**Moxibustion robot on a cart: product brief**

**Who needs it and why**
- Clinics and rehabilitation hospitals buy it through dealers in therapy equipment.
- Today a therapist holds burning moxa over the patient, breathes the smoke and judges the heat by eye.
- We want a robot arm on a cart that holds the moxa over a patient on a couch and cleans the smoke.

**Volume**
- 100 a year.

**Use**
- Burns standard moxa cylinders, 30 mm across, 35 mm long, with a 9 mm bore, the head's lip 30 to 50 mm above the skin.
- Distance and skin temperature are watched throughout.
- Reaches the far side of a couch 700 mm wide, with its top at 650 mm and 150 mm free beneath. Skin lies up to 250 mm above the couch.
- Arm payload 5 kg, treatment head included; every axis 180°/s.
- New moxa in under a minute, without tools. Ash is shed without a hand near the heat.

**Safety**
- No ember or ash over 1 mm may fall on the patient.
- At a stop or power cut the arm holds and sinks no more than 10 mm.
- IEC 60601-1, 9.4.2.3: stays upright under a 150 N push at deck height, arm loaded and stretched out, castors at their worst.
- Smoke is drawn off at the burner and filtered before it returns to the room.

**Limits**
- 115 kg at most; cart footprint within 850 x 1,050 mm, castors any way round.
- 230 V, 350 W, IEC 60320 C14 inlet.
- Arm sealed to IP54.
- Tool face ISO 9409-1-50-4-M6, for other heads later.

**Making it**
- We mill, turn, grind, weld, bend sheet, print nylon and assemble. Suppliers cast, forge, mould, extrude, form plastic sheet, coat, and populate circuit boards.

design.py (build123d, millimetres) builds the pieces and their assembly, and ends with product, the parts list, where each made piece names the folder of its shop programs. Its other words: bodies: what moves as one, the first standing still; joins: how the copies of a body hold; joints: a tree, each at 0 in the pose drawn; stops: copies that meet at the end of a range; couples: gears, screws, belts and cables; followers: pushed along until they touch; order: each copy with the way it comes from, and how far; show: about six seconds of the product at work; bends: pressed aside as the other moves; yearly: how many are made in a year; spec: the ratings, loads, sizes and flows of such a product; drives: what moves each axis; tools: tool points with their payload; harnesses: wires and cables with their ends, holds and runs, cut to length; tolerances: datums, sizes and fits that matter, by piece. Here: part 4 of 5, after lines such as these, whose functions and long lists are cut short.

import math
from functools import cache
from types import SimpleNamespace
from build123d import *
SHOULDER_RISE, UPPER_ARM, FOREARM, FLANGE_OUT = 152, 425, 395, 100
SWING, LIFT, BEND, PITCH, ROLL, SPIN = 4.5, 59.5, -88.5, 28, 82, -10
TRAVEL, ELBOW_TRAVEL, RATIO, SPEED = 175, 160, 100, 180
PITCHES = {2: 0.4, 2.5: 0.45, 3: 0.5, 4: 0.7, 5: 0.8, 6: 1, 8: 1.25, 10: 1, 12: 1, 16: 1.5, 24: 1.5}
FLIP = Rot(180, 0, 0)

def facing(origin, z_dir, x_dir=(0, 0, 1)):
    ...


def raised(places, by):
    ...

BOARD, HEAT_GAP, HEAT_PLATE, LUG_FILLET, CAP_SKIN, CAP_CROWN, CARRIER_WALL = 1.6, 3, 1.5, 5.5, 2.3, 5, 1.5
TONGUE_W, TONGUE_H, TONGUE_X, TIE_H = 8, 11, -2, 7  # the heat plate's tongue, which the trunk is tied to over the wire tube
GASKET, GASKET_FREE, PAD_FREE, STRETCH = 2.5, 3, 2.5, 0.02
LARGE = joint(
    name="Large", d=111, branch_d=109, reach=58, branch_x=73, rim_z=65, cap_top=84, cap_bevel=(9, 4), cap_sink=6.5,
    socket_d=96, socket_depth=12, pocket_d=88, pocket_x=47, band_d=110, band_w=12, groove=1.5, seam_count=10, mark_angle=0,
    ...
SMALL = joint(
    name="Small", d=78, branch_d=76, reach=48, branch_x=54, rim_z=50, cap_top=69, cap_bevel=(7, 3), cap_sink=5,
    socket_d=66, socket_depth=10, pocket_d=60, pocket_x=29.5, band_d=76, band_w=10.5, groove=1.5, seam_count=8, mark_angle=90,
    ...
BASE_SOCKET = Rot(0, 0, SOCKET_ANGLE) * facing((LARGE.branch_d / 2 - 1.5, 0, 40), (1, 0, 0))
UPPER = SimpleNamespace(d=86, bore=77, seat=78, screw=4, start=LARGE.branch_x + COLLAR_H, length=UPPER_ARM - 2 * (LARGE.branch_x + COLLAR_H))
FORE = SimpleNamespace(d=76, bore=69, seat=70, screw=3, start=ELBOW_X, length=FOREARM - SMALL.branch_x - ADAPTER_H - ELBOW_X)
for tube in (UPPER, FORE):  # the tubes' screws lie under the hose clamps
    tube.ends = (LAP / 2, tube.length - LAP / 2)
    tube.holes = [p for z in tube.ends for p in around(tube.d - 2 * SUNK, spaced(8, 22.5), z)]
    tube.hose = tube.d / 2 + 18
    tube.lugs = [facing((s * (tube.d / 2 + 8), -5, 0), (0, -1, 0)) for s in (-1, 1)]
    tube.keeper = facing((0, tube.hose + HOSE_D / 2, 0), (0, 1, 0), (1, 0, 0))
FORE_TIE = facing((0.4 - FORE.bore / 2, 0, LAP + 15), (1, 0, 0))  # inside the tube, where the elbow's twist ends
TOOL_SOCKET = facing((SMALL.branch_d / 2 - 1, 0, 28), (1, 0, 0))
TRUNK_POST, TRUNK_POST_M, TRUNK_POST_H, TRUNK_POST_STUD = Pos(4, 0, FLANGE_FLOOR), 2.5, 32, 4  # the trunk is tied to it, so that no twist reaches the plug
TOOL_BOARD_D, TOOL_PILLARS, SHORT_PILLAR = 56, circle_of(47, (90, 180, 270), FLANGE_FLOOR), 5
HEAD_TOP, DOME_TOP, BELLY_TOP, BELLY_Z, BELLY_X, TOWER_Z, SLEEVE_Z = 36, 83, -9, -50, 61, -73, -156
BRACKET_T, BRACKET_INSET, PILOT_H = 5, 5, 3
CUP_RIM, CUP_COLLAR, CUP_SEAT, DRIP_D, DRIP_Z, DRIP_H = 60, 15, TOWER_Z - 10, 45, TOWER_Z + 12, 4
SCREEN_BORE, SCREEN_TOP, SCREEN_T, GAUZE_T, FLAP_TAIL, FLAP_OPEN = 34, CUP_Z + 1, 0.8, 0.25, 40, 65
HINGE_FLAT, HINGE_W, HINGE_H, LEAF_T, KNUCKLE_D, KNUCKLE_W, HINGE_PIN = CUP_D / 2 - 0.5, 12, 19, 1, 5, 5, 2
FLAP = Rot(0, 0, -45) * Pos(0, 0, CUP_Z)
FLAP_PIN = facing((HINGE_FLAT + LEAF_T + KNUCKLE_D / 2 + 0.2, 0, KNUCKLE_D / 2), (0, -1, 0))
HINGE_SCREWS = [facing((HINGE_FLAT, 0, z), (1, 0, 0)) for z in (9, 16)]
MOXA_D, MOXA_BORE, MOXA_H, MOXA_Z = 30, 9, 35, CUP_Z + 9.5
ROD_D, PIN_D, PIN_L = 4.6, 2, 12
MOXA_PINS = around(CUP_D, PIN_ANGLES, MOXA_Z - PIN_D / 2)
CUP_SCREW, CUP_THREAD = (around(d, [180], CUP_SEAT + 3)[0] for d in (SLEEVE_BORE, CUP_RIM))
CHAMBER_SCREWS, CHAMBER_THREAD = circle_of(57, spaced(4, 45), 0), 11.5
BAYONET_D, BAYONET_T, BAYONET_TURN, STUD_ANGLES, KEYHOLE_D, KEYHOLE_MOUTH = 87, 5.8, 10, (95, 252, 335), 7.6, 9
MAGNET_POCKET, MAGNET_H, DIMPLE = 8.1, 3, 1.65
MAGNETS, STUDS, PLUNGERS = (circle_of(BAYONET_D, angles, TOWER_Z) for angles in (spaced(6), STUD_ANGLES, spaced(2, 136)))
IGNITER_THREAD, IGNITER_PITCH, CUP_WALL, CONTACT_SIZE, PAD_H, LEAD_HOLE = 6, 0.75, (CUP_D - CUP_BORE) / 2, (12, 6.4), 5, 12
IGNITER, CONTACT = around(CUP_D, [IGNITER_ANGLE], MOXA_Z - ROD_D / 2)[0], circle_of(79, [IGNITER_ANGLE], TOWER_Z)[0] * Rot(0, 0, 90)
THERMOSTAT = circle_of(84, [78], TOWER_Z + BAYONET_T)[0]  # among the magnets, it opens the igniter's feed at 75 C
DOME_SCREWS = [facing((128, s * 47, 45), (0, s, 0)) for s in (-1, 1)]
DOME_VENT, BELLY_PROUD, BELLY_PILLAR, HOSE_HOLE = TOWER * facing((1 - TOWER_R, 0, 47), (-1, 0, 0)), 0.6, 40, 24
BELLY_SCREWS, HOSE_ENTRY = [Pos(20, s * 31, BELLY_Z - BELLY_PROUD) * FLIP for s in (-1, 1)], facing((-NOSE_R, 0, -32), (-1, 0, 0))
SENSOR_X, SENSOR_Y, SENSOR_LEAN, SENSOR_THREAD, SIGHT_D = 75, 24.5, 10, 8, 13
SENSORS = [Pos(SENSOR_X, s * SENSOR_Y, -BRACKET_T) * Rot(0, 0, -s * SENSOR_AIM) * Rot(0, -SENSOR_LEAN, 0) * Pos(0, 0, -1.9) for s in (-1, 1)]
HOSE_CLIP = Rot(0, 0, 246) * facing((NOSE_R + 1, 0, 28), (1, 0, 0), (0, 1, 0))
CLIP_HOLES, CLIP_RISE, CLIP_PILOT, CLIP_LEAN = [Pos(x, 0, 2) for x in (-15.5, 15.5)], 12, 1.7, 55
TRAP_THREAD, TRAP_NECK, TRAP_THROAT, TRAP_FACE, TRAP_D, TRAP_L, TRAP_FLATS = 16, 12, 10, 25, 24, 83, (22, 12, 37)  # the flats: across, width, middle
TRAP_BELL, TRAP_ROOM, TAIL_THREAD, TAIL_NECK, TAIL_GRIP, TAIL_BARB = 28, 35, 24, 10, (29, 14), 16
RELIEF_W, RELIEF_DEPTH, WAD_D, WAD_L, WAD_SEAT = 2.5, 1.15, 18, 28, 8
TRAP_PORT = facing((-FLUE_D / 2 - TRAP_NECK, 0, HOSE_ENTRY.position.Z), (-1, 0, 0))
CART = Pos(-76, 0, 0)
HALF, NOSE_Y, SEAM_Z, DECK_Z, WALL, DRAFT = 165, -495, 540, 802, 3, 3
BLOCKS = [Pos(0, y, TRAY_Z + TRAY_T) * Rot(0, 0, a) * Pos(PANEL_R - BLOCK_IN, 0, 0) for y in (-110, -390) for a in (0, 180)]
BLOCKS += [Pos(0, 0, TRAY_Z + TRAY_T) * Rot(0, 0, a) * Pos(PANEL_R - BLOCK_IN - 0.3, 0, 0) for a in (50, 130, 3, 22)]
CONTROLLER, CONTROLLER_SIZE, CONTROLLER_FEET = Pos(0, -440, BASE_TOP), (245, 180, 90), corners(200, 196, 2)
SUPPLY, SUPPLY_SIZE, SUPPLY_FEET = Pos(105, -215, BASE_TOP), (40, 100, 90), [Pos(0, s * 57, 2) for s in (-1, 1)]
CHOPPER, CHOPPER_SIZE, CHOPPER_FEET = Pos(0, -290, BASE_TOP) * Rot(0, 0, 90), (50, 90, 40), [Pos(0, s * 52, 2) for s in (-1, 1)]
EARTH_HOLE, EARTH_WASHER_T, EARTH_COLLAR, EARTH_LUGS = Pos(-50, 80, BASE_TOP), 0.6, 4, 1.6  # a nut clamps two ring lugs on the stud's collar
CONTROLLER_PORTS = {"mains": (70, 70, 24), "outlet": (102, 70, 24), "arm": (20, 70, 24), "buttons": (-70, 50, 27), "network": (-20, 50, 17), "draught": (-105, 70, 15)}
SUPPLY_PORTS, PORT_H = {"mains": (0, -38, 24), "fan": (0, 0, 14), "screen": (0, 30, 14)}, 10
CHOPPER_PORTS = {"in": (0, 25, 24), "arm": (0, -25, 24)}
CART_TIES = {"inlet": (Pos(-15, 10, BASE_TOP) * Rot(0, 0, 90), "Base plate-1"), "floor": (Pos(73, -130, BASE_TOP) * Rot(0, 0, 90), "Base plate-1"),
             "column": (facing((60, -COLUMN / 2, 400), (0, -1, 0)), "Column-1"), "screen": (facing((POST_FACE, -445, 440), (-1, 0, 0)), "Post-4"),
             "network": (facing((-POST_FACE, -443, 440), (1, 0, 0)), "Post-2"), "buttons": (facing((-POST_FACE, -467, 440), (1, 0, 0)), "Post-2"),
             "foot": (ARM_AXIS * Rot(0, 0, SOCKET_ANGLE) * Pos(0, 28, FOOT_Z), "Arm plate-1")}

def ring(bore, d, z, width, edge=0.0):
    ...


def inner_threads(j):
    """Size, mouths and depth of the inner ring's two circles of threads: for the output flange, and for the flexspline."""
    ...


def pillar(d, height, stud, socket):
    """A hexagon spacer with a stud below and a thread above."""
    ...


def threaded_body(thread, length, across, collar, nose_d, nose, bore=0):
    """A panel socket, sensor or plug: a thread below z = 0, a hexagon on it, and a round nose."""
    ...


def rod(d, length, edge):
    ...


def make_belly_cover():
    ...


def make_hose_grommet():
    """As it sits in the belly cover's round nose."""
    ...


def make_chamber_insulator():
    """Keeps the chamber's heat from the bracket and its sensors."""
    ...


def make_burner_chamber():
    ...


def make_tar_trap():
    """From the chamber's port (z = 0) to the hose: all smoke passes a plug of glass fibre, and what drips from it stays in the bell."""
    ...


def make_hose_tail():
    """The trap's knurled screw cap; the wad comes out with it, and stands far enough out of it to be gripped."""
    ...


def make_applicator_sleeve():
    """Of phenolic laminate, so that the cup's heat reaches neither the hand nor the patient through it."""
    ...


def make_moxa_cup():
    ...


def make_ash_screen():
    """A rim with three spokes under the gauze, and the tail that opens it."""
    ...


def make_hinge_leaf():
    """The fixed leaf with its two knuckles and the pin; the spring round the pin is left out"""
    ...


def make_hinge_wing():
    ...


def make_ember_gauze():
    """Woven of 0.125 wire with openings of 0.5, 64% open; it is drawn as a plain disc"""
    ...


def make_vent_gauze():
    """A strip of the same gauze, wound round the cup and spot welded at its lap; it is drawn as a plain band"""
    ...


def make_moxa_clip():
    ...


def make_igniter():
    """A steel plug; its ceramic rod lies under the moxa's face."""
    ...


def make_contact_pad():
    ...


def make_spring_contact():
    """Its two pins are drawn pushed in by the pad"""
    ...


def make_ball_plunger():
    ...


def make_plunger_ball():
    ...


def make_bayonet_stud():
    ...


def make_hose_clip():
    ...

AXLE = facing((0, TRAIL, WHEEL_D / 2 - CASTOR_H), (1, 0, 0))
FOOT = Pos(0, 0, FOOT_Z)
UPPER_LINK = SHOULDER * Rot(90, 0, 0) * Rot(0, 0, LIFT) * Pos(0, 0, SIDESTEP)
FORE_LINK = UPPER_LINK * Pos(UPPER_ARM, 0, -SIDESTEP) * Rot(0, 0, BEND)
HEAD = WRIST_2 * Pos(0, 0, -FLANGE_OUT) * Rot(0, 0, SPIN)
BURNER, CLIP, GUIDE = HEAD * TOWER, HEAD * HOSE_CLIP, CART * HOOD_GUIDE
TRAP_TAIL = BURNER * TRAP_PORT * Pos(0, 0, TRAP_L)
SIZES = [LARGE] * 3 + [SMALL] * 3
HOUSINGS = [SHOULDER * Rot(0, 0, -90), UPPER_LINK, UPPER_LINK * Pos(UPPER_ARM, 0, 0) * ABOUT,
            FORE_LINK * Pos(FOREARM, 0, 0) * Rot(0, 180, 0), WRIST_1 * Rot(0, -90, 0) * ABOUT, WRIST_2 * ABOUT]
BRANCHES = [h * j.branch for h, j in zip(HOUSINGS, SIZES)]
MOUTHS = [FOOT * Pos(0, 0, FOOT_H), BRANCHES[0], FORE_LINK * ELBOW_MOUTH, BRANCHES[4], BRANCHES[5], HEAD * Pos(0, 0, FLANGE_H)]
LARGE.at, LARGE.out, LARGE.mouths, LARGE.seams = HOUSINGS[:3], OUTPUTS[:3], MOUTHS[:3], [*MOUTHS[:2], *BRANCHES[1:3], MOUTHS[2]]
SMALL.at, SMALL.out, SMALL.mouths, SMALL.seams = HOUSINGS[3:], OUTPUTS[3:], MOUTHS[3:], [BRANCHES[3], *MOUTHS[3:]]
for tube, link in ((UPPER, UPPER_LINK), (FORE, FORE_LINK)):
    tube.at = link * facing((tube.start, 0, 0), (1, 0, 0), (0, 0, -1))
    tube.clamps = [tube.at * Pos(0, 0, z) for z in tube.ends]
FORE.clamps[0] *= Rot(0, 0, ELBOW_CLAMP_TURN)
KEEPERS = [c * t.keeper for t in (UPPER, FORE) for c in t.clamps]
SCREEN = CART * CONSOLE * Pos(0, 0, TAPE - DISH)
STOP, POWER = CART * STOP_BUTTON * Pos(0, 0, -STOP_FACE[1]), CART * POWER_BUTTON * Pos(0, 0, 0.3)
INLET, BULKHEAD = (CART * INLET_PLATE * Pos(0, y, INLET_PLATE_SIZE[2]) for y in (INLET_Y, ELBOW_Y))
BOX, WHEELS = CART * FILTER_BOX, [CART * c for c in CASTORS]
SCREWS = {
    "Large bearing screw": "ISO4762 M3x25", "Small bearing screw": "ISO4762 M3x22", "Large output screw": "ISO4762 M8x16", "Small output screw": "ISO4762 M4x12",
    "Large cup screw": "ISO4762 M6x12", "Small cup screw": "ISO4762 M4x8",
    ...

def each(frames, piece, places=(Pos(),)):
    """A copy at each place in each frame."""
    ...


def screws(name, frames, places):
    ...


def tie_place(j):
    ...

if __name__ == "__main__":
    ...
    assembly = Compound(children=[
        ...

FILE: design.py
        *each([HEAD], pillar(3, BELLY_PILLAR, BRACKET_T, 10), raised(BELLY_SCREWS, BELLY_Z - BELLY_PROUD + BRACKET_T)),  # Belly pillar
        HEAD * make_belly_cover(),  # Belly cover-1
        HEAD * make_hose_grommet(),  # Hose grommet-1
        *screws("Belly screw", [HEAD], BELLY_SCREWS),  # Belly screw
        CLIP * make_hose_clip(),  # Hose clip-1
        *screws("Clip screw", [CLIP], CLIP_HOLES),  # Clip screw
        BURNER * make_burner_chamber(),  # Burner chamber-1
        BURNER * make_chamber_insulator(),  # Chamber insulator-1
        *screws("Chamber screw", [BURNER], CHAMBER_SCREWS),  # Chamber screw
        BURNER * make_spring_contact(),  # Spring contact-1
        BURNER * THERMOSTAT * threaded_body(4, 5, 10, 7, 8, 8),  # Thermostat-1
        *each([BURNER], make_ball_plunger(), PLUNGERS),  # Ball plunger
        *each([BURNER], make_plunger_ball(), PLUNGERS),  # Plunger ball
        BURNER * TRAP_PORT * make_tar_trap(),  # Tar trap-1
        TRAP_TAIL * Pos(0, 0, WAD_SEAT - WAD_L) * rod(WAD_D + 1, WAD_L, 1),  # Tar wad-1
        TRAP_TAIL * make_hose_tail(),  # Hose tail-1
        BURNER * make_applicator_sleeve(),  # Applicator sleeve-1
        *each([BURNER], rod(8, MAGNET_H, 0.2), MAGNETS + raised(MAGNETS, -MAGNET_H)),  # Magnet
        *each([BURNER], make_bayonet_stud(), STUDS),  # Bayonet stud
        BURNER * make_moxa_cup(),  # Moxa cup-1
        *screws("Cup screw", [BURNER], [CUP_SCREW]),  # Cup screw
        BURNER * FLAP * make_ember_gauze(),  # Ember gauze-1
        BURNER * FLAP * make_ash_screen(),  # Ash screen-1
        BURNER * FLAP * make_hinge_leaf(),  # Hinge leaf-1
        BURNER * FLAP * make_hinge_wing(),  # Hinge wing-1
        *screws("Hinge screw", [BURNER * FLAP], raised(HINGE_SCREWS, LEAF_T)),  # Hinge screw
        BURNER * make_vent_gauze(),  # Vent gauze-1
        *each([BURNER], rod(PIN_D, PIN_L, 0.2), raised(MOXA_PINS, -PIN_L)),  # Moxa pin
        BURNER * IGNITER * make_igniter(),  # Igniter-1

        BURNER * make_contact_pad(),  # Contact pad-1
        BURNER * Pos(0, 0, MOXA_Z) * ring(MOXA_BORE, MOXA_D, 0, MOXA_H),  # Moxa-1
        BURNER * make_moxa_clip(),  # Moxa clip-1
    ])


# ================================================================ The product
def spot(frame, x=0.0, y=0.0, z=0.0):
    return [round(v, 3) for v in (frame * Pos(x, y, z)).position]


def way(frame, x=0.0, y=0.0, z=1.0):
    return [round(v, 6) for v in ((frame * Pos(x, y, z)).position - frame.position).normalized()]


def lot(name, count, index=0):
    """The index-th set of count copies."""
    return [f"{name}-{index * count + n + 1}" for n in range(count)]


def of(k, name, count=1):
    """The copies of a piece in joint k (0 is the base)."""
    return lot(f"{SIZES[k].name} {name}", count, k % 3)


def one(k, name):
    return of(k, name)[0]


def thread(d, start, end, male=False, pitch=None):
    return {"male": male, "d": d, "pitch": pitch or PITCHES[d], "from": start, "to": end}


def axial_thread(d, start, end, male=False, pitch=None):
    return thread(d, [0, 0, start], [0, 0, end], male, pitch)


def bought(name, material, finish, grams, *threads, **more):
    return {"bought": name, "material": material, "finish": finish, "grams": grams, **({"threads": list(threads)} if threads else {}), **more}


WHITE, GREY, CABINET, FRAME = "#e8e6de paint", "#8e9598 paint", "#adb5b5 paint", "#5c6266 paint"
ALU, CAST, STEEL, HARD = "aluminium 6061-T6", "aluminium A356", "mild steel S235", "bearing steel 100Cr6"
MADE = [
    (STEEL, FRAME, ["Base plate", "Column", "Arm plate", "Post", "Tray", "Inlet plate"]),
    ("ABS V0", CABINET, ["Top shell", "Arm hatch", "Front panel", "Rear panel", "Side door", "Screen bezel"]),
    ("PA12", CABINET, ["Console rim"]),
    ("aluminium 5052-H32", "aluminium", ["Filter lid"]),
    ("foam", "black rubber", ["Lid gasket"]),  # closed-cell EPDM sponge
    ("PA12", "grey plastic", ["Shell block", "Button backing", "Clip backing", "Filter box"]),
    (ALU, "#a9b4b8 paint", ["Port ring"]),
    ("silicone", "#a9b4b8 plastic", ["Port diaphragm"]),
    ("stainless steel 304", "stainless steel", ["Ash cup", "Ash striker", "Ash screen"]),
    (CAST, WHITE, ["Large housing", "Small housing", "Elbow"]),  # the foundry's T6 treatment before milling is not listed
    (ALU, WHITE, ["Base foot", "Large cap", "Small cap", "Upper arm tube", "Forearm tube", "Wrist adapter"]),
    ("phenolic laminate", WHITE, ["Applicator sleeve"]),
    ("phenolic laminate", "#7a4a28 plastic", ["Chamber insulator"]),
    (ALU, GREY, ["Arm collar"]),
    (ALU, "aluminium", ["Tool flange", "Head bracket", "Burner chamber", "Tar trap", "Hose tail", "Moxa cup",
                        *(f"{size} {name}" for size in ("Large", "Small") for name in ("wire tube", "front plate", "rear plate"))]),
    ("aluminium 7075-T6", "aluminium", ["Large output flange", "Small output flange"]),
    ("aluminium 5052-H32", "aluminium", ["Large heat plate", "Small heat plate"]),
    ("alloy steel 42CrMo4", "steel", ["Large rotor shaft", "Small rotor shaft"]),
    ("silicone", "#e0501e plastic", ["Large cap gasket", "Small cap gasket"]),
    ("rubber EPDM", "#8e9598 plastic", ["Large seam band"]),
    ("rubber EPDM", "#e8e6de plastic", ["Small seam band"]),
    ("PTFE", "white plastic", ["Large slide ring", "Small slide ring"]),
    ("FR4", "green plastic", ["Large drive board", "Small drive board", "Tool board", "Head board"]),
    ("PA12", WHITE, ["Upper arm saddle", "Upper arm strap", "Forearm saddle", "Forearm strap", "Hose keeper", "Top cover", "Belly cover"]), ("PA12", "#c8cacc paint", ["Hose clip"]),
    ("PA12", "#9a9fa1 paint", ["Head shell"]),
    ("stainless spring steel 301", "stainless steel", ["Moxa clip"]),
]
# The size 25 set is the high-torque one, rated 87 N m; its motor gives 1.3 x 100 x 0.7 = 91 N m through it. With 5 kg at full reach the shoulder bears 105 N m, its brake 180
LARGE.rating = SimpleNamespace(size="25 high-torque", rated=87, peak=150, motor="400 W 1.3 N m", brake=1.8, brake_amps=0.17, amps=8, gauge=18, leads=72,
                               grams=(210, 240, 200, 70, 135, 340, 130, 310, 52, 17, 8))
SMALL.rating = SimpleNamespace(size="14", rated=10, peak=28, motor="100 W 0.3 N m", brake=0.3, brake_amps=0.13, amps=2, gauge=24, leads=65,
                               grams=(75, 55, 38, 18, 25, 95, 34, 85, 18, 8, 5))


def joint_parts(j):
    r, m = j.rating, j.small_screw
    roller = f"crossed roller bearing {j.roller_bore}x{j.roller_d}x{j.roller_w + 0.5} with mounting holes, sealed"
    gear = f"strain wave reducer set size {r.size}, {RATIO}:1, cup type"
    motor = f"frameless brushless motor {j.stator_d} mm 48 V {r.motor} 3000 rpm"
    brake = f"spring-applied brake {r.brake} N m 48 V"
    units = [("roller bearing outer", roller, HARD, "steel"), ("roller bearing inner", roller, HARD, "steel"), ("circular spline", gear, "ductile iron", "blackened steel"),
             ("flexspline", gear, "alloy steel 42CrMo4", "steel"), ("wave generator", gear, HARD, "steel"), ("stator", motor, "electrical steel M270-35A", "copper"),
             ("rotor", motor, "steel C45", "blackened steel"), ("brake", brake, "steel C45", "zinc steel"), ("brake disc", brake, "steel C45", "blackened steel"),
             ("motor encoder ring", f"magnetic encoder ring {j.outer_ring_d} mm on a hub", "stainless steel 420", "blackened steel"),
             ("output encoder ring", f"absolute magnetic encoder ring {j.inner_ring_d} mm", "stainless steel 420", "blackened steel")]
    parts = {name: bought(*unit, grams) for (name, *unit), grams in zip(units, r.grams)}
    parts["roller bearing inner"]["threads"] = [thread(d, spot(p), spot(p, z=-depth)) for d, places, depth in inner_threads(j) for p in places]
    parts.update({
        "bearing inner": {"bought": "BEARING 6805" if j is LARGE else "BEARING 6803"}, "bearing outer": {"bought": "BEARING 6805" if j is LARGE else "BEARING 6803"},
        "shaft seal": bought(f"shaft seal {j.ball_bore}x{j.seal_d}x{j.seal_w}", "rubber NBR", "black rubber", 2),
        "wave spring": bought(f"bearing preload wave spring {j.ball_d} mm", "spring steel", "steel", 0.75 if j is LARGE else 0.2, flexible=True),
        "retaining ring": bought(f"spiral retaining ring for a {j.ball_d} mm bore", "spring steel", "steel", 1.2 if j is LARGE else 0.9, flexible=True),
        "tube bush": bought(f"polymer plain bush {j.tube_d}x{j.shaft_bore}x6", "acetal (POM)", "beige plastic", 0.5),
        "encoder reader": bought(f"dual magnetic encoder reader for {j.outer_ring_d} mm rings, SPI 3.3 V", "PBT-GF30", "black plastic", 2),
        "pillar": bought(f"hexagon spacer M{m}x{j.pillar} male-female", "brass C360", "brass", 4, axial_thread(m, 0, -5 * m + 1, True), axial_thread(m, j.pillar, j.pillar - 10)),
        "plate spacer": bought(f"spacer sleeve M{m}x{HEAT_GAP}", "brass C360", "brass", 0.3),
        "cap sleeve": bought(f"spacer sleeve M{m}x{GASKET}, {j.sleeve_d} across", "brass C360", "brass", 0.14),
        "thermal pad": bought(f"thermal pad {2.6 * j.bridges[2]:.0f} mm, {PAD_FREE} mm thick", "silicone", "#7fa8c9 plastic", 2),
    })
    return {f"{j.name} {name}": part for name, part in parts.items()}


CASTOR, STOP_NAME, POWER_NAME = "swivel castor 75 mm with total brake, 80 kg", "emergency stop button 22 mm, two NC contacts, 24 V", "metal push button 19 mm, 24 V"
HEPA = "HEPA H13 filter panel 118x134x36 with a foam edge band and a pull tab"
PLUNGER, HINGE = "ball plunger M6x14, 19 to 28 N", "miniature stainless spring hinge 12 mm, self-closing, 10 N mm when shut"
PIECES = {
    **{name: {"folder": name.lower().replace(" ", "_"), "material": material, "finish": finish} for material, finish, names in MADE for name in names},
    **{name: {"bought": size, "finish": "zinc steel"} for name, size in SCREWS.items()}, **joint_parts(LARGE), **joint_parts(SMALL),
    "Castor plate": bought(CASTOR, STEEL, "zinc steel", 170), "Castor fork": bought(CASTOR, STEEL, "zinc steel", 220), "Castor wheel": bought(CASTOR, "PA6", "dark grey plastic", 110),
    "Controller": bought("robot controller 230 V, 48 V 600 W arm supply, two-channel safety relay, CAN and Ethernet", STEEL, "dark grey paint", 3200),
    "Power supply": bought("enclosed power supply 230 V to 24 V 60 W", ALU, "aluminium", 330),
    "Brake chopper": bought("shunt regulator for a 48 V bus, clamping at 54 V, with its resistor, an 8 A input fuse and loop-through terminals", ALU, "aluminium", 260),
    "Rivet nut": bought("rivet nut M4 with a small countersunk head", STEEL, "zinc steel", 1, axial_thread(4, 0, -8.5), set=True),
    "Earth stud": bought("earth stud M5", "brass C360", "brass", 6, axial_thread(5, 0, -10, True), axial_thread(5, EARTH_COLLAR, 14, True)), "Earth nut": {"bought": "ISO4032 M5"},
    "Toothed washer": bought("toothed lock washer DIN 6797 A 5.3", "spring steel", "zinc steel", 0.3),
    "Mains inlet": bought("C14 mains inlet 230 V with two-pole switch and 6.3 A fuse", "PA6 V0", "black plastic", 30),
    "Bulkhead elbow": bought("bulkhead hose elbow M20 for 9 mm hose", "PA6", "grey plastic", 19, axial_thread(20, 0, -12, True, 1.5)),
    "Bulkhead nut": bought("lock nut M20x1.5", "PA6", "grey plastic", 2, axial_thread(20, 0, -4, pitch=1.5)),
    "Fibre prefilter": bought("fibre filter mat 124x137x12", "felt", "white plastic", 8), "Carbon filter": bought("activated carbon filter mat 124x137x20", "felt", "black plastic", 80),
    "HEPA filter": bought(HEPA, "card", "white plastic", 90), "Filter band": bought(HEPA, "foam", "black rubber", 2),
    "Fan": bought("radial blower fan 97x33 24 V 39 W, 1280 Pa", "PBT-GF30", "black plastic", 190),
    "Touchscreen": bought("touch panel computer 7 inch 24 V 12 W with cover glass", "glass", "#15181a plastic", 520),
    "Stop button": bought(STOP_NAME, "PA6", "chrome", 35, axial_thread(22, 0, -12, True, 1)), "Stop knob": bought(STOP_NAME, "PA6", "#b0121e plastic", 8),
    "Stop button nut": bought("panel nut M22x1", "PA6", "black plastic", 2, axial_thread(22, 0, -4, pitch=1)),
    "Power button": bought(POWER_NAME, "stainless steel 304", "chrome", 20, axial_thread(19, 0, -12, True, 1)), "Power key": bought(POWER_NAME, "stainless steel 304", "chrome", 3),
    "Power button nut": bought("panel nut M19x1", "brass C360", "chrome", 4, axial_thread(19, 0, -4, pitch=1)),
    "Base socket": bought("M12 power panel socket, 4 poles, 63 V 16 A", "brass C360", "chrome", 22, axial_thread(16, 0, -9, True)),
    "Tool socket": bought("M8 panel socket, 8 poles, 30 V 1.5 A", "brass C360", "chrome", 8, axial_thread(10, 0, -7, True)),
    "Rating plate": bought("self-adhesive aluminium rating plate 60x88", "aluminium 1050-H14", "aluminium", 2.8),
    "Tie mount": bought("adhesive cable tie mount 10x10", "PA6", "white plastic", 0.2),
    "Short pillar": bought("hexagon spacer M3x5 male-female", "brass C360", "brass", 1, axial_thread(3, 0, -5, True), axial_thread(3, SHORT_PILLAR, 1)),
    "Belly pillar": bought("hexagon spacer M3x40 male-female", "brass C360", "brass", 8, axial_thread(3, 0, -BRACKET_T, True), axial_thread(3, BELLY_PILLAR, BELLY_PILLAR - 10)),
    "Foot dowel": {"bought": "ISO2338 8x20"}, "Flange dowel": {"bought": "ISO2338 6x12"}, "Magnet": {"bought": "MAGNET 8x3"},
    "Distance sensor": bought("laser distance sensor M12 24 V, 0 to 10 V", "stainless steel 304", "stainless steel", 30, axial_thread(12, 0, -SENSOR_THREAD, True)),
    "Infrared thermometer": bought("infrared thermometer M12 24 V, 15:1 optics, 0 to 10 V", "stainless steel 304", "stainless steel", 30, axial_thread(12, 0, -SENSOR_THREAD, True)),
    "Igniter": bought("glow igniter 24 V 25 W, M6x0.75 steel plug with a silicon nitride rod", "stainless steel 420", "stainless steel", 4,
                      axial_thread(IGNITER_THREAD, 0, -CUP_WALL, True, IGNITER_PITCH)),
    "Thermostat": bought("bimetal thermal cut-out on an M4 stud, opens at 75 C, 24 V 2.5 A", ALU, "aluminium", 3, axial_thread(4, 0, -5, True)),
    "Ash shaker": bought("enclosed vibration motor 30 mm 24 V 7 W, 40 N at 9000 rpm", "steel DC01", "zinc steel", 105),
    "Draught sensor": bought("thermal air flow probe 24 V, 0 to 2 m/s, 0 to 10 V, with a duct flange", "PC", "black plastic", 12),
    "Moxa pin": bought(f"grooved pin ISO 8740 {PIN_D}x{PIN_L}", "stainless steel 303", "stainless steel", 0.3),
    "Trunk post": bought(f"hexagon spacer M{TRUNK_POST_M}x{TRUNK_POST_H} male-female", "brass C360", "brass", 6, axial_thread(TRUNK_POST_M, 0, -TRUNK_POST_STUD, True)),
    "Spring contact": bought("pogo pin connector, 2 poles, 36 V 3 A", "PPS-GF40", "black plastic", 1.5), "Contact pad": bought("pogo target connector, 2 poles, 36 V 3 A", "PPS-GF40", "black plastic", 0.8),
    "Ball plunger": bought(PLUNGER, "stainless steel 303", "stainless steel", 2, axial_thread(6, 14, 0.1, True)), "Plunger ball": bought(PLUNGER, "stainless steel 420", "stainless steel", 0.2),
    "Ember gauze": bought(f"woven stainless wire gauze disc {SCREEN_BORE - 1} mm, mesh openings 0.5 mm, 64% open", "stainless steel 304", "stainless steel", 0.3),
    "Vent gauze": bought("woven stainless wire gauze strip 11.5x130, mesh openings 0.5 mm, 64% open", "stainless steel 304", "stainless steel", 0.5, flexible=True),
    "Hinge leaf": bought(HINGE, "stainless steel 304", "stainless steel", 2.7), "Hinge wing": bought(HINGE, "stainless steel 304", "stainless steel", 1.2),
    "Dome vent": bought("sintered bronze vent plug 12 mm", "sintered bronze", "brass", 4), "Hose grommet": bought("open grommet for a 24 mm hole", "rubber EPDM", "black rubber", 1.4),
    "Bayonet stud": bought("shoulder screw 4x6, M3", "stainless steel 304", "stainless steel", 2, axial_thread(3, 0, -7, True)),
    "Hose guide": bought("bullseye fairlead, 26 mm bore", "PA6", "grey plastic", 29),
    "Tar wad": bought("coarse glass fibre filter plug 19x28", "felt", "white plastic", 1),
    "Moxa": bought("moxa cylinder 30x35 with a 9 mm bore", "cork", "#a08a58 paint", 12, prop=True),
}
PIECES["Moxa clip"]["flexible"] = True
PIECES["Tar trap"]["threads"] = [axial_thread(TRAP_THREAD, -RELIEF_W, -TRAP_NECK, True), axial_thread(TAIL_THREAD, TRAP_L, TRAP_L - TAIL_NECK - 3)]
PIECES["Hose tail"]["threads"] = [axial_thread(TAIL_THREAD, -RELIEF_W, -TAIL_NECK, True)]
PIECES["Burner chamber"]["threads"] = [thread(TRAP_THREAD, spot(TRAP_PORT), spot(TRAP_PORT, z=-TRAP_NECK))]

# ---------------------------------------------------------------- Bodies, joins, joints and drives
AXES = ["base", "shoulder", "elbow", "wrist 1", "wrist 2", "wrist 3"]
LINKS = ["cart", "shoulder link", "upper arm", "forearm", "wrist 1 link", "wrist 2 link", "head"]
HOUSING_LINK, OUTPUT_LINK = [LINKS[n] for n in (1, 2, 2, 3, 4, 5)], [LINKS[n] for n in (0, 1, 3, 4, 5, 6)]
OFF_MIDDLE = [SWING, LIFT - 90, BEND, -PITCH, -ROLL, SPIN]  # about each housing's own axis
SEAMS = [(LARGE, n, LINKS[link]) for n, link in enumerate((0, 1, 2, 2, 3))] + [(SMALL, n, LINKS[n + 3]) for n in range(4)]
MOUNTS = {name: f"Tie mount-{n}" for n, name in enumerate([*CART_TIES, "forearm", "head"], len(AXES) + 1)}
CLAMPS = [(link, n) for link in ("Upper arm", "Forearm") for n in (1, 2)]

bodies = {link: [] for link in LINKS}
bodies["upper arm"] += [*lot("Arm collar", 2), "Upper arm tube-1", "Rating plate-1", *lot("Upper arm screw", 16)]
bodies["forearm"] += ["Elbow-1", "Forearm tube-1", "Wrist adapter-1", MOUNTS["forearm"], *lot("Forearm screw", 16)]
bodies["head"] += [f"{name}-1" for name in (
    "Tool flange", "Tool socket", "Tool board", "Head bracket", "Flange dowel", "Head board", "Distance sensor", "Infrared thermometer", "Head shell", "Top cover", "Belly cover",
    "Hose clip", "Burner chamber", "Igniter", "Tar trap", "Tar wad", "Hose tail", "Applicator sleeve", "Moxa cup", "Hinge leaf", "Moxa",
    "Dome vent", "Hose grommet", "Chamber insulator", "Spring contact", "Contact pad", "Cup screw", "Vent gauze", "Moxa clip",
    "Thermostat", "Ash shaker", "Trunk post")] + [MOUNTS["head"]]
for name, count in (("Short pillar", 7), ("Tool board screw", 3), ("Flange bolt", 4), ("Head board screw", 4), ("Shell screw", 4), ("Belly pillar", 2), ("Belly screw", 2), ("Clip screw", 2),
                    ("Chamber screw", 4), ("Dome screw", 2), ("Bayonet stud", len(STUDS)), ("Magnet", 2 * len(MAGNETS)), ("Ball plunger", len(PLUNGERS)),
                    ("Shaker screw", 2), ("Hinge screw", 2), ("Moxa pin", len(MOXA_PINS))):
    bodies["head"] += lot(name, count)
for j, n, link in SEAMS:
    bodies[link] += [f"{j.name} seam band-{n + 1}", *lot(f"{j.name} seam screw", j.seam_count, n)]

# The frame is MAG welded; blocks and backings are bonded in with methacrylate; screen, bezel, console rim and port ring sit on acrylic tape; dowels are m6 in H7
joins = [[piece, "Base plate-1", "weld"] for piece in ("Column-1", "Inlet plate-1", *lot("Post", 4))]
joins += [["Tray-1", post, "weld"] for post in lot("Post", 4)] + [["Arm plate-1", "Column-1", "weld"]]
joins += [[f"Shell block-{n + 1}", "Top shell-1" if n < 6 else "Arm hatch-1", "glue"] for n in range(len(BLOCKS))]
joins += [[piece, "Top shell-1", "glue"] for piece in ("Touchscreen-1", "Screen bezel-1", "Console rim-1", "Port ring-1")]
joins += [["Button backing-1", "Top shell-1", "glue"], ["Clip backing-1", "Top shell-1", "glue"], ["Ash cup-1", "Port ring-1", "rests"], ["Port diaphragm-1", "Port ring-1", "snap"],
          ["Flange dowel-1", "Head bracket-1", "press"], ["Tar wad-1", "Hose tail-1", "press"], ["Moxa clip-1", "Moxa cup-1", "snap"]]
joins += [[pin, "Moxa cup-1", "press"] for pin in lot("Moxa pin", 2)] + [["Moxa-1", rest, "rests"] for rest in ("Igniter-1", *lot("Moxa pin", 2))]
joins += [["Lid gasket-1", "Filter lid-1", "glue"], ["Filter band-1", "HEPA filter-1", "glue"], ["Ash striker-1", "Ash cup-1", "weld"], ["Rating plate-1", "Upper arm tube-1", "glue"],
          ["Dome vent-1", "Top cover-1", "glue"], ["Spring contact-1", "Burner chamber-1", "glue"], ["Contact pad-1", "Applicator sleeve-1", "glue"]]
joins += [[piece, "Ash screen-1", "weld"] for piece in ("Ember gauze-1", "Hinge wing-1")]  # resistance spot welds
joins += [[dowel, "Arm plate-1", "press"] for dowel in lot("Foot dowel", 2)]
joins += [[nut, post, "stake"] for n, post in enumerate(lot("Post", 4)) for nut in lot("Rivet nut", 4, n)]
joins += [[MOUNTS[name], piece, "glue"] for name, (_, piece) in CART_TIES.items()] + [[MOUNTS["forearm"], "Forearm tube-1", "glue"], [MOUNTS["head"], "Head bracket-1", "glue"]]
# A turn and a drop of 15 mm free the applicator, for a new moxa or to take a burning one away after a stop; it counts with the head
for upper, lower in zip(lot("Magnet", len(MAGNETS)), lot("Magnet", len(MAGNETS), 1)):
    joins += [[upper, "Burner chamber-1", "glue"], [lower, "Applicator sleeve-1", "glue"], [lower, upper, "magnet"]]
for index, (link, n) in enumerate(CLAMPS):
    bodies[link.lower()] += [f"{link} saddle-{n}", f"{link} strap-{n}", f"Hose keeper-{index + 1}", *lot("Clamp screw", 2, index), *lot("Keeper screw", 2, index)]
    joins += [[f"{link} {half}-{n}", f"{link} tube-1", "clamp"] for half in ("saddle", "strap")]

# The ranges are the bare arm's. Within them the controller keeps the links off the cabinet, the head's dome off the wrists and the burner pointing down
joints, couples, drives = [], [], []
for k, (axis, j, at) in enumerate(zip(AXES, SIZES, HOUSINGS)):
    bodies[HOUSING_LINK[k]] += [f"Tie mount-{k + 1}", *(one(k, name) for name in (
        "housing", "cap", "cap gasket", "roller bearing outer", "circular spline", "front plate", "shaft seal", "retaining ring", "stator", "wave spring", "rear plate", "brake", "drive board",
        "encoder reader", "heat plate", "thermal pad"))]
    for name, count in (("bearing screw", j.roller_count), ("spline screw", j.spline_count), ("bearing outer", 2), ("pillar", 4), ("brake screw", 3), ("plate spacer", 2), ("board screw", 4),
                        ("cap sleeve", 4), ("cap screw", 4)):
        bodies[HOUSING_LINK[k]] += of(k, name, count)
    bodies[OUTPUT_LINK[k]] += [one(k, name) for name in ("output flange", "roller bearing inner", "flexspline", "wire tube", "output encoder ring", "slide ring")]
    bodies[OUTPUT_LINK[k]] += of(k, "output screw", j.count) + of(k, "cup screw", j.count)
    bodies[f"{axis} motor"] = [one(k, name) for name in ("rotor shaft", "rotor", "wave generator", "brake disc", "motor encoder ring", "tube bush")] + of(k, "bearing inner", 2)
    joins += [[one(k, a), one(k, b), how] for a, b, how in (
        ("wire tube", "roller bearing inner", "press"), ("output encoder ring", "wire tube", "press"), ("stator", "rear plate", "glue"), ("rotor", "rotor shaft", "glue"),
        ("wave generator", "rotor shaft", "press"), ("retaining ring", "front plate", "snap"), ("motor encoder ring", "rotor shaft", "press"), ("tube bush", "rotor shaft", "press"),
        ("shaft seal", "front plate", "press"), ("encoder reader", "drive board", "solder"), ("thermal pad", "heat plate", "glue"))]
    joins += [[inner, one(k, "rotor shaft"), "press"] for inner in of(k, "bearing inner", 2)]
    joins += [[of(k, "bearing outer", 2)[0], one(k, "front plate"), "press"], [f"Tie mount-{k + 1}", one(k, "housing"), "glue"]]
    ends = (-ELBOW_TRAVEL, ELBOW_TRAVEL) if axis == "elbow" else (-TRAVEL, TRAVEL)
    joints.append({"name": axis, "type": "hinge", "on": LINKS[k], "moves": LINKS[k + 1], "at": spot(at), "axis": way(at), "range": [end - OFF_MIDDLE[k] for end in ends]})
    joints.append({"name": f"{axis} rotor", "type": "hinge", "on": HOUSING_LINK[k], "moves": f"{axis} motor", "at": spot(at), "axis": way(at)})
    couples.append({"follows": f"{axis} rotor", "drive": axis, "ratio": RATIO if k < 2 else -RATIO, "between": [one(k, "wave generator"), one(k, "flexspline")], "unit": True})
    drives.append({"joint": axis, "by": [one(k, "stator"), one(k, "rotor")], "rated": j.rating.rated, "peak": j.rating.peak, "speed": SPEED, "brake": True})
# The upper arm goes below the deck only once the base has swung it out beside the cabinet. The burner passes the elbow only once wrist 3 has turned it outward,
# and the hose's last loop passes wrist 1 only once wrist 3 has turned it aside
for axis, first in (("shoulder", {"base": 90 - SWING}), ("wrist 1", {"wrist 3": -55 - SPIN}), ("wrist 2", {"wrist 3": 45 - SPIN})):
    joints[2 * AXES.index(axis)]["after"] = first
for n, at in enumerate(WHEELS, 1):
    bodies[f"fork {n}"], bodies[f"wheel {n}"] = [f"Castor fork-{n}"], [f"Castor wheel-{n}"]
    joints.append({"name": f"swivel {n}", "type": "hinge", "on": "cart", "moves": f"fork {n}", "at": spot(at, z=-12), "axis": way(at), "holds_by": [f"Castor plate-{n}", f"Castor fork-{n}"]})
    joints.append({"name": f"castor {n}", "type": "hinge", "on": f"fork {n}", "moves": f"wheel {n}", "at": spot(at * AXLE), "axis": way(at * AXLE),
                   "holds_by": [f"Castor fork-{n}", f"Castor wheel-{n}"]})
for name, at, fixed, moving, stroke in (("stop", STOP, "Stop button-1", "Stop knob-1", 3), ("power", POWER, "Power button-1", "Power key-1", 2)):
    bodies[f"{name} knob"] = [moving]
    joints.append({"name": name, "type": "slide", "on": "cart", "moves": f"{name} knob", "at": spot(at), "axis": way(at), "range": [-stroke, 0], "holds_by": [fixed, moving]})
bodies["flap"] = ["Ash screen-1", "Ember gauze-1", "Hinge wing-1"]
joints.append({"name": "ash flap", "type": "hinge", "on": "head", "moves": "flap", "at": spot(BURNER * FLAP * FLAP_PIN), "axis": way(BURNER * FLAP * FLAP_PIN), "range": [0, FLAP_OPEN],
               "holds_by": ["Hinge leaf-1", "Hinge wing-1"]})
for n, place in enumerate(PLUNGERS, 1):
    bodies[f"ball {n}"] = [f"Plunger ball-{n}"]
    joints.append({"name": f"plunger {n}", "type": "slide", "on": "head", "moves": f"ball {n}", "at": spot(BURNER * place), "axis": way(BURNER), "range": [0, 0.9],
                   "holds_by": [f"Ball plunger-{n}", f"Plunger ball-{n}"]})


# ---------------------------------------------------------------- Order of assembly
def put(copies, frame, travel):
    """A step: the copies come in along the frame's z, from above it or, with a negative travel, from below."""
    return {"put": [copies] if isinstance(copies, str) else copies, "from": way(frame, z=travel), "travel": abs(travel)}


def group(name, first, *steps):
    return {"group": name, "steps": [{"put": [first]}, *steps]}


def one_by_one(copies, frame, places, travel=20):
    return [put(copy, frame * place, travel) for copy, place in zip(copies, places)]


def module_steps(k):
    """Bearing, wire tube and flexspline are a cartridge that goes in, and for greasing comes out, at the output end; all the rest comes out at the cap's end."""
    j, at, name = SIZES[k], HOUSINGS[k], AXES[k]
    front, rear = ([*pair] for pair in zip(of(k, "bearing inner", 2), of(k, "bearing outer", 2)))
    return [
        {"group": f"{name} output", "steps": [{"put": [one(k, "roller bearing outer"), one(k, "roller bearing inner")]}, put(one(k, "wire tube"), at, -120),
                                              put(one(k, "flexspline"), at, 100), put(of(k, "cup screw", j.count), at, 45)]},
        group(f"{name} shaft", one(k, "rotor shaft"), put(one(k, "rotor"), at, 50), put(rear, at, 35)),
        group(f"{name} input", one(k, "front plate"), put(front, at, 15), put(one(k, "retaining ring"), at, 10),
              put(f"@{name} shaft", at, 30), put(one(k, "shaft seal"), at, -20), put(one(k, "wave generator"), at, -15)),
        group(f"{name} stator", one(k, "rear plate"), put(one(k, "stator"), at, -25)),
        group(f"{name} electronics", one(k, "drive board"), put(one(k, "encoder reader"), at, -15)),
        group(f"{name} cooler", one(k, "heat plate"), put(one(k, "thermal pad"), at, -5)),
        group(f"{name} module", one(k, "housing"), put(f"Tie mount-{k + 1}", BRANCHES[k], 35),
              put(f"@{name} output", at, -120), put(of(k, "bearing screw", j.roller_count), at, -35),
              put(one(k, "output flange"), at, -20), put(of(k, "output screw", j.count), at, -30),
              put(one(k, "circular spline"), at, 100), put(f"@{name} input", at, 100), put(of(k, "spline screw", j.spline_count), at, 100),
              put(one(k, "wave spring"), at, 50), put(f"@{name} stator", at, 75), put(of(k, "pillar", 4), at, 55),
              put([one(k, "brake"), one(k, "brake disc")], at, 45), put(of(k, "brake screw", 3), at, 45), put(one(k, "tube bush"), at, 30),
              put(one(k, "motor encoder ring"), at, 30), put(one(k, "output encoder ring"), at, 30), put(f"@{name} electronics", at, 30),
              put(of(k, "plate spacer", 2), at, 20), put(f"@{name} cooler", at, 20), put(of(k, "board screw", 4), at, 25))]


def seam_steps(j, n):
    return one_by_one(lot(f"{j.name} seam screw", j.seam_count, n), j.seams[n], j.seam_holes)


def mount_steps(k, n):
    """A module goes into the mouth of the link before it."""
    return [put(one(k, "slide ring"), MOUTHS[k], 10), put(f"@{AXES[k]} module", MOUTHS[k], 30), *seam_steps(SIZES[k], n)]


def hang_steps(k, link, n):
    """The next link goes onto a module's output flange."""
    return [put(one(k, "slide ring"), MOUTHS[k], -20), put(f"@{link}", MOUTHS[k], -30), *seam_steps(SIZES[k], n)]


UPRIGHT, FORWARD, SIDEWAYS = Pos(), facing((0, 0, 0), (0, -1, 0)), facing((0, 0, 0), (1, 0, 0))
order = [
    {"put": ["Base plate-1"]}, put(["Column-1", "Inlet plate-1"], UPRIGHT, 20), put(lot("Post", 4), UPRIGHT, 20), put("Tray-1", UPRIGHT, 200), put("Arm plate-1", UPRIGHT, 20),
    put(lot("Rivet nut", 8), SIDEWAYS, -15), put(lot("Rivet nut", 8, 1), SIDEWAYS, 15),
    *(put([f"Castor {part}-{n}" for part in ("plate", "fork", "wheel")], UPRIGHT, -20) for n in range(1, 5)), put(lot("Castor bolt", 16), UPRIGHT, -20),
    *(put(MOUNTS[name], place, 10) for name, (place, _) in CART_TIES.items()),
    put("Toothed washer-1", UPRIGHT, 10), put(["Controller-1", "Power supply-1", "Brake chopper-1", "Earth stud-1"], UPRIGHT, 30),
    put(lot("Controller screw", 4) + lot("Supply screw", 2), UPRIGHT, 20), put(lot("Chopper screw", 2), UPRIGHT, 100),
    put(["Mains inlet-1", "Bulkhead elbow-1"], INLET, 45), put(lot("Inlet screw", 2), INLET, 15), put("Bulkhead nut-1", INLET, -40),
    group("lid", "Filter lid-1", put("Lid gasket-1", UPRIGHT, -10)),
    group("filter", "Filter box-1", put("Fan-1", FORWARD, 10), put(lot("Fan screw", 2), FORWARD, 50), put("Draught sensor-1", FORWARD, 35), put(lot("Probe screw", 2), FORWARD, 40),
          put(["Fibre prefilter-1", "Carbon filter-1"], UPRIGHT, 145), put(["HEPA filter-1", "Filter band-1"], UPRIGHT, 145), put("@lid", UPRIGHT, 10), put(lot("Lid screw", 2), UPRIGHT, 20)),
    put("@filter", UPRIGHT, 30), put(lot("Box screw", 4), UPRIGHT, 20), put("Earth nut-1", UPRIGHT, 15),
    *(step for k in range(6) for step in module_steps(k)),
    put(lot("Foot dowel", 2), UPRIGHT, 20), put("Base foot-1", UPRIGHT, 20), put(lot("Foot bolt", 4), UPRIGHT, 30), put("Base socket-1", FOOT * BASE_SOCKET, 20),
    *mount_steps(0, 0), *mount_steps(1, 1),
    group("upper link", "Upper arm tube-1", put("Arm collar-1", UPPER.at, -35), put("Arm collar-2", UPPER.at, 35), *one_by_one(lot("Upper arm screw", 16), UPPER.at, UPPER.holes),
          put("Rating plate-1", UPPER_LINK, 15)),
    put("@upper link", UPPER.at, 30), *seam_steps(LARGE, 2), put("@elbow module", UPPER.at, 30), *seam_steps(LARGE, 3),
    group("fore link", "Forearm tube-1", put(MOUNTS["forearm"], FORE.at, -50), put("Elbow-1", FORE.at, -35), put("Wrist adapter-1", FORE.at, 35),
          *one_by_one(lot("Forearm screw", 16), FORE.at, FORE.holes)),
    *hang_steps(2, "fore link", 4), put("@wrist 1 module", FORE.at, 30), *seam_steps(SMALL, 0), *hang_steps(3, "wrist 2 module", 1), *hang_steps(4, "wrist 3 module", 2),
    group("flange", "Tool flange-1", put([*lot("Short pillar", 3), "Trunk post-1"], HEAD, 50), put("Tool board-1", HEAD, 45), put(lot("Tool board screw", 3), HEAD, 45),
          put("Tool socket-1", HEAD * TOOL_SOCKET, 15)),
    *hang_steps(5, "flange", 3),
    *(step for k, at in enumerate(HOUSINGS) for step in (put(one(k, "cap gasket"), at, 25), put(of(k, "cap sleeve", 4), at, 25), put(one(k, "cap"), at, 25),
                                                         put(of(k, "cap screw", 4), at, 30))),
    # Each band is a closed ring, parked on its link before the joint is screwed on and then stretched over the seam
    *({"put": [f"{j.name} seam band-{n + 1}"], "in_place": "opened"} for j, n, _ in SEAMS),
    group("bracket", "Head bracket-1", put("Flange dowel-1", HEAD, 15), *one_by_one(["Distance sensor-1", "Infrared thermometer-1"], HEAD, SENSORS, -15),
          put(lot("Short pillar", 7)[3:], HEAD, 15), put(["Ash shaker-1", MOUNTS["head"]], HEAD, 15), put(lot("Shaker screw", 2), HEAD, 15),
          put("Head board-1", HEAD, 15), put(lot("Head board screw", 4), HEAD, 15)),
    put("@bracket", HEAD, -40), put(lot("Flange bolt", 4), HEAD, -20),
    group("flap", "Ash screen-1", put("Ember gauze-1", HEAD, 10), put(["Hinge wing-1", "Hinge leaf-1"], HEAD, 10)),
    group("cup", "Moxa cup-1", *one_by_one(lot("Moxa pin", 2), BURNER, MOXA_PINS), {"put": ["Vent gauze-1"], "in_place": "wound"}),
    group("applicator", "Applicator sleeve-1", put(lot("Magnet", len(MAGNETS), 1), HEAD, 10), put(lot("Bayonet stud", len(STUDS)), HEAD, 15),
          put("@cup", HEAD, 90), put("Cup screw-1", BURNER * CUP_SCREW, 35),
          {"put": ["Igniter-1"], "path": [[16 * v for v in way(BURNER * IGNITER)], [-30 * v for v in way(HEAD)]]}, put("Contact pad-1", HEAD, 20),
          put("@flap", HEAD, -30), {"put": lot("Hinge screw", 2), "path": [[by * v for v in way(BURNER * FLAP, *to)] for by, to in ((6, (1, 0, 0)), (12, (0, -1, 0)), (30, (0, 0, -1)))]},
          put("Moxa-1", HEAD, 90), put("Moxa clip-1", HEAD, 50)),
    group("chamber", "Burner chamber-1", put(lot("Magnet", len(MAGNETS)), HEAD, -10), put(["Spring contact-1", "Thermostat-1"], HEAD, 70),
          {**put("@applicator", HEAD, -CUP_COLLAR - 2), "turn": {"at": spot(BURNER), "axis": way(BURNER), "angle": BAYONET_TURN}},
          *(put([f"Ball plunger-{n}", f"Plunger ball-{n}"], HEAD, 70) for n in (1, 2)), put("Chamber insulator-1", HEAD, 10)),
    group("shell", "Head shell-1", put("Hose clip-1", HEAD * HOSE_CLIP, 10), put(lot("Clip screw", 2), HEAD * HOSE_CLIP, 15)),
    put("@shell", HEAD, -110), put(lot("Shell screw", 2, 1), HEAD, 60), put("@chamber", HEAD, -140), put(lot("Chamber screw", 4), HEAD, 60),
    put("Tar trap-1", BURNER * TRAP_PORT, 150), group("tail", "Hose tail-1", put("Tar wad-1", TRAP_TAIL, -25)), put("@tail", TRAP_TAIL, 75),
    group("dome", "Top cover-1", put("Dome vent-1", HEAD * DOME_VENT, 10)),
    put("@dome", HEAD, 60), put(lot("Shell screw", 2), HEAD, 100), *one_by_one(lot("Dome screw", 2), HEAD, DOME_SCREWS),
    put(lot("Belly pillar", 2), HEAD, -20), group("belly", "Belly cover-1", put("Hose grommet-1", HEAD * HOSE_ENTRY, 10)), put("@belly", HEAD * HOSE_ENTRY, 110), put(lot("Belly screw", 2), HEAD, -60),
    group("console", "Top shell-1", put(lot("Shell block", 6), UPRIGHT, -30), put("Button backing-1", facing((0, 0, 0), (1, 0, -1), (0, 1, 0)), 40),
          put("Touchscreen-1", SCREEN, 45), put("Screen bezel-1", SCREEN, 15), put("Console rim-1", SCREEN, 25),
          put("Clip backing-1", GUIDE, -15), put("Hose guide-1", GUIDE, 10), put(lot("Guide screw", 2), GUIDE, 15),
          put(["Stop button-1", "Stop knob-1"], STOP, 40), put("Stop button nut-1", STOP, -28), put(["Power button-1", "Power key-1"], POWER, 35), put("Power button nut-1", POWER, -25)),
    {"put": ["@console"], "path": [[-HALF, 0, 0], [0, 0, 800]]},
    group("hatch", "Arm hatch-1", put(lot("Shell block", 2, 3), UPRIGHT, -30)), put("@hatch", SIDEWAYS, 70), put(lot("Block screw", len(BLOCKS)), UPRIGHT, -25),
    put("Port ring-1", UPRIGHT, 20), group("ash cup", "Ash cup-1", put("Ash striker-1", UPRIGHT, 85)), put("@ash cup", UPRIGHT, 90), put("Port diaphragm-1", UPRIGHT, 30),
]
for index, ((link, n), at) in enumerate(zip(CLAMPS, UPPER.clamps + FORE.clamps)):
    order += [put(f"{link} saddle-{n}", KEEPERS[index], 50), put(f"{link} strap-{n}", KEEPERS[index], -50), put(lot("Clamp screw", 2, index), KEEPERS[index], -25)]
# The smoke hose is threaded through its guide and the clip; the keepers are closed once it lies in the saddles, and its tail goes in through the belly cover
for index, at in enumerate(KEEPERS):
    order += [put(f"Hose keeper-{index + 1}", at, 10), put(lot("Keeper screw", 2, index), at, 15)]
order += [put("Front panel-1", FORWARD, 210), put("Rear panel-1", FORWARD, -210), put("Side door-1", SIDEWAYS, -20), put("Side door-2", SIDEWAYS, 20),
          put(lot("Panel screw", 8), SIDEWAYS, -15), put(lot("Panel screw", 8, 1), SIDEWAYS, 15)]

# ---------------------------------------------------------------- Wiring but for the smoke hose
# 230 V 3 A: switched and fused inlet to the controller, and from its outlet to the 24 V supply; the frame has its own earth stud.
# 48 V, sized for 7 A (the controller shares it among the drives, and caps the whole mains draw at 350 W): from the controller's safety relay, which the stop button's two contacts drop,
#   through the brake chopper and its 8 A fuse, with CAN to the base socket, and on from drive to drive, in AWG18 (9 A) as far as the tool board.
#   Each drive board runs its motor (J3) and its fused brake (J4), and reads both encoder rings through the reader that is soldered under it (J5).
# 24 V 1.4 A in the head: from the tool board's fuse, by the M8 socket, to the head board: distance sensor (J2), thermometer (J3), ash shaker (J5),
#   and the igniter (J4) behind the chamber's thermal cut-out, two switches and the bayonet's contacts, all in series. COOL tells the controller that the cut-out is shut.
# 24 V 2.1 A in the cart: from the supply to the fan and to the touchscreen, which reaches the controller by Ethernet. The controller feeds and reads the draught sensor.
def header(board, ref, **more):
    return {"board": board, "ref": ref, **more}


def terminal(copy, by, frame, **more):
    """An end at a frame's origin: the wires leave along its z, the pins stand along its x."""
    return {"on": copy, "by": by, "at": spot(frame), "out": way(frame), "row": way(frame, 1, 0, 0), **more}


def points(frame, *places):
    return [spot(frame, *p) for p in places]


def conductors(*rows):
    return [[net, f"a.{n}", f"b.{n}", size, amps] for n, (net, size, amps) in enumerate(rows, 1)]


def loom(name, after, a, b, run, holds=None, cover=None, **content):
    """A harness with one run between two ends."""
    via = ["a", *run, "b"]
    return {"name": name, "after": after, "ends": {"a": a, "b": b}, "holds": holds or {}, "runs": [{"via": via, "cover": cover} if cover else via], **content}


def down_tube(k, length):
    """From the header in a fixed loop to the tie over the wire tube, and on down the tube, where the given length takes the twist."""
    j = SIZES[k]
    return [j.loop, spot(HOUSINGS[k], 0, j.headers["tube"][1] / 2, j.cap_top - j.loop_room - 1), f"tongue{k}", length, *points(HOUSINGS[k], (0, 0, 0), (0, 0, j.recess_z))]


def down_notch(k):
    j = SIZES[k]
    x = j.trunk_notch[0] + 6
    return points(HOUSINGS[k], ((j.headers["branch"][0] + x) / 2, 0, j.cap_top - j.loop_room), (x, 0, j.board_top), (x + 2, 0, j.brake_z + 6))

def trunk(name, after, a, b, run, amps, **holds):
    """48 V and CAN in fine-stranded wire, laid up where it lies still and loose through the joint; a plug that can't pass a wire tube gets its housing after threading."""
    a, b = (header(one(end[0], "drive board"), end[1], fitted_in_place=True, keyed="either header will do") if isinstance(end, tuple) else end for end in (a, b))
    for k, (at, j) in enumerate(zip(HOUSINGS, SIZES)):
        if f"tie{k}" in run:
            holds[f"tie{k}"] = {"tie": f"Tie mount-{k + 1}", "after": of(k, "board screw", 4)[0], "at": spot(at * tie_place(j), z=5.5), "along": way(at)}
        if f"tongue{k}" in run:
            holds[f"tongue{k}"] = {"tie": one(k, "heat plate"), "at": spot(at, z=j.board_top + HEAT_GAP + TIE_H), "along": way(at)}
    via = ["a", *run, "b"]
    stations = [n for n, item in enumerate(via) if isinstance(item, str)]
    spans = [via[start:end + 1] for start, end in zip(stations, stations[1:])]
    runs = [span if "tongue" in span[0] + span[-1] else {"via": span, "cover": "twisted"} for span in spans]
    return {**loom(name, after, a, b, run, holds, wires=bus(18, amps)), "runs": runs}


def bus(gauge, amps):
    return conductors(("+48V", f"AWG{gauge} PTFE flex red", amps), ("GND", f"AWG{gauge} PTFE flex black", amps), ("CANH", "AWG22 PTFE flex yellow", 0.05), ("CANL", "AWG22 PTFE flex green", 0.05))


def wrist_amps(drives):
    """The head's 0.8 A, and for each wrist drive 1.3 A: its brake, its logic, and 53 W for the rated torque at full speed."""
    return round(0.8 + 1.3 * drives, 1)


def chopper(port):
    return terminal("Brake chopper-1", "pluggable 5.08 4", CART * CHOPPER * Pos(*CHOPPER_PORTS[port][:2], CHOPPER_SIZE[2] + PORT_H), keyed="coding pins")


def controller(port, by, **more):
    return terminal("Controller-1", by, CART * CONTROLLER * Pos(*CONTROLLER_PORTS[port][:2], CONTROLLER_SIZE[2] + PORT_H), **more)


def supply(port):
    return terminal("Power supply-1", "ferrule", CART * SUPPLY * Pos(*SUPPLY_PORTS[port][:2], SUPPLY_SIZE[2] + PORT_H), pitch=7)


def cart_tie(name, d, **more):
    at = CART * CART_TIES[name][0]
    return {f"{name}_tie": {"tie": MOUNTS[name], "at": spot(at, z=3.6 + d / 2), "along": way(at, 1, 0, 0), **more}}


TUBE, BRANCH, HOSE = "J1", "J2", {"kind": "grey silicone hose 12x9", "d": 12, "from": "a", "to": "b"}
harnesses = [
    trunk("Base trunk", "@base module", (0, TUBE), terminal("Base socket-1", "lead", FOOT * BASE_SOCKET * Pos(0, 0, -9) * FLIP, pitch=2.5, after="Base socket-1"),
          [*down_tube(0, 224), spot(CART * CART_TIES["foot"][0], -20, -5, 25), "foot_tie", 70], 7, **cart_tie("foot", 3.5, after="Base socket-1")),
    trunk("Shoulder trunk", "@shoulder module", (1, TUBE), (0, BRANCH), [*down_tube(1, 155), "tie0", 77, *down_notch(0)[::-1]], 7),
    trunk("Upper arm trunk", "@elbow module", (1, BRANCH), (2, BRANCH),
          [77, *down_notch(1), "tie1", 385, *points(UPPER.at, (15, 0, 0), (15, 0, UPPER.length)), "tie2", 77, *down_notch(2)[::-1]], 7),
    trunk("Forearm trunk", "@wrist 1 module", (2, TUBE), (3, BRANCH),
          [*down_tube(2, 275), *points(FORE_LINK, (10, 0, 35), (50, 0, 20)), "fore_tie", 282, spot(FORE_LINK, FOREARM - 60, 0, 12), "tie3", 70, *down_notch(3)[::-1]], wrist_amps(3),
          fore_tie={"tie": MOUNTS["forearm"], "after": MOUNTS["forearm"], "at": spot(FORE.at * FORE_TIE, z=5.5), "along": way(FORE.at)}),
    *(trunk(f"Wrist {k - 2} trunk", f"@{AXES[k + 1]} module", (k, TUBE), (k + 1, BRANCH), [*down_tube(k, 126), f"tie{k + 1}", 70, *down_notch(k + 1)[::-1]], wrist_amps(5 - k))
      for k in (3, 4)),
    trunk("Flange trunk", "@flange", (5, TUBE), header("Tool board-1", "J1", after="Tool board screw-1"), [*down_tube(5, 111), "post", 8], wrist_amps(0),
          post={"tie": "Trunk post-1", "after": "Tool board screw-1", "at": spot(HEAD * TRUNK_POST, -5, 0, TRUNK_POST_H - 1.5), "along": way(HEAD, 0.4)}),
]
for k, (axis, j, at) in enumerate(zip(AXES, SIZES, HOUSINGS)):
    board, after, top = one(k, "drive board"), one(k, "cap gasket"), j.cap_top - j.loop_room
    motor_y, brake_y = j.board_notch + 5, -j.board_notch - 7
    harnesses += [
        loom(f"{axis.capitalize()} motor leads", after, terminal(one(k, "stator"), "lead", at * Pos(0, j.stator_d / 2 - 2.5, j.stack_top + j.end_turn), pitch=1.7),
             header(board, "J3", fitted_in_place=True), [j.rating.leads, *points(at, (0, motor_y, j.board_z), (0, (motor_y + j.headers["motor"][1]) / 2, top))],
             wires=conductors(*((phase, f"AWG{j.rating.gauge} PTFE {colour}", j.rating.amps) for phase, colour in zip("UVW", ("red", "yellow", "blue"))))),
        loom(f"{axis.capitalize()} brake leads", after, terminal(one(k, "brake"), "lead", at * facing((0, -j.brake_d / 2, j.brake_z + 4), (0, -1, 0), (1, 0, 0)), pitch=1.2),
             header(board, "J4"), [55, *points(at, (0, brake_y, j.board_z), (0, (brake_y + j.headers["brake"][1]) / 2, j.board_top + 14))],
             wires=conductors(("COIL", "AWG26 PTFE red", j.rating.brake_amps), ("BRAKE", "AWG26 PTFE black", j.rating.brake_amps)))]

TOOL_LINES = [("+24V", "brown", 1.4), ("GND", "blue", 1.4), ("DISTANCE", "white", 0.01), ("HEAT", "green", 0.01), ("IGNITE", "yellow", 0.01), ("ALLOW", "grey", 0.01),
              ("SHAKE", "pink", 0.01), ("COOL", "red", 0.01)]
harnesses += [
    loom("Tool socket leads", "Tool socket-1", terminal("Tool socket-1", "lead", HEAD * TOOL_SOCKET * Pos(0, 0, -7) * FLIP * Rot(0, 0, 90), pitch=1.1), header("Tool board-1", "J2", fitted_in_place=True),
         [28, spot(HEAD, 17, 0, 35)], wires=conductors(*((net, f"AWG26 PTFE {colour}", amps) for net, colour, amps in TOOL_LINES))),
    loom("Head cable", "Chamber screw-1", terminal("Tool socket-1", "M8 8", HEAD * TOOL_SOCKET * Pos(0, 0, 6)), header("Head board-1", "J1"), [38, spot(HEAD, 86, -5, 28)],
         wires=conductors(*((net, f"AWG26 PTFE {colour}", amps) for net, colour, amps in TOOL_LINES))),
    loom("Igniter leads", "Contact pad-1", terminal("Igniter-1", "lead", BURNER * IGNITER * Pos(0, 0, 5) * Rot(0, 0, 90), pitch=2),
         terminal("Contact pad-1", "solder", BURNER * CONTACT * Pos(0, 0, -PAD_H) * FLIP, pitch=2.5), [70, spot(BURNER * CONTACT, z=-50)],
         wires=conductors(("GLOW", "AWG24 PTFE white", 1.05), ("GND", "AWG24 PTFE black", 1.05))),
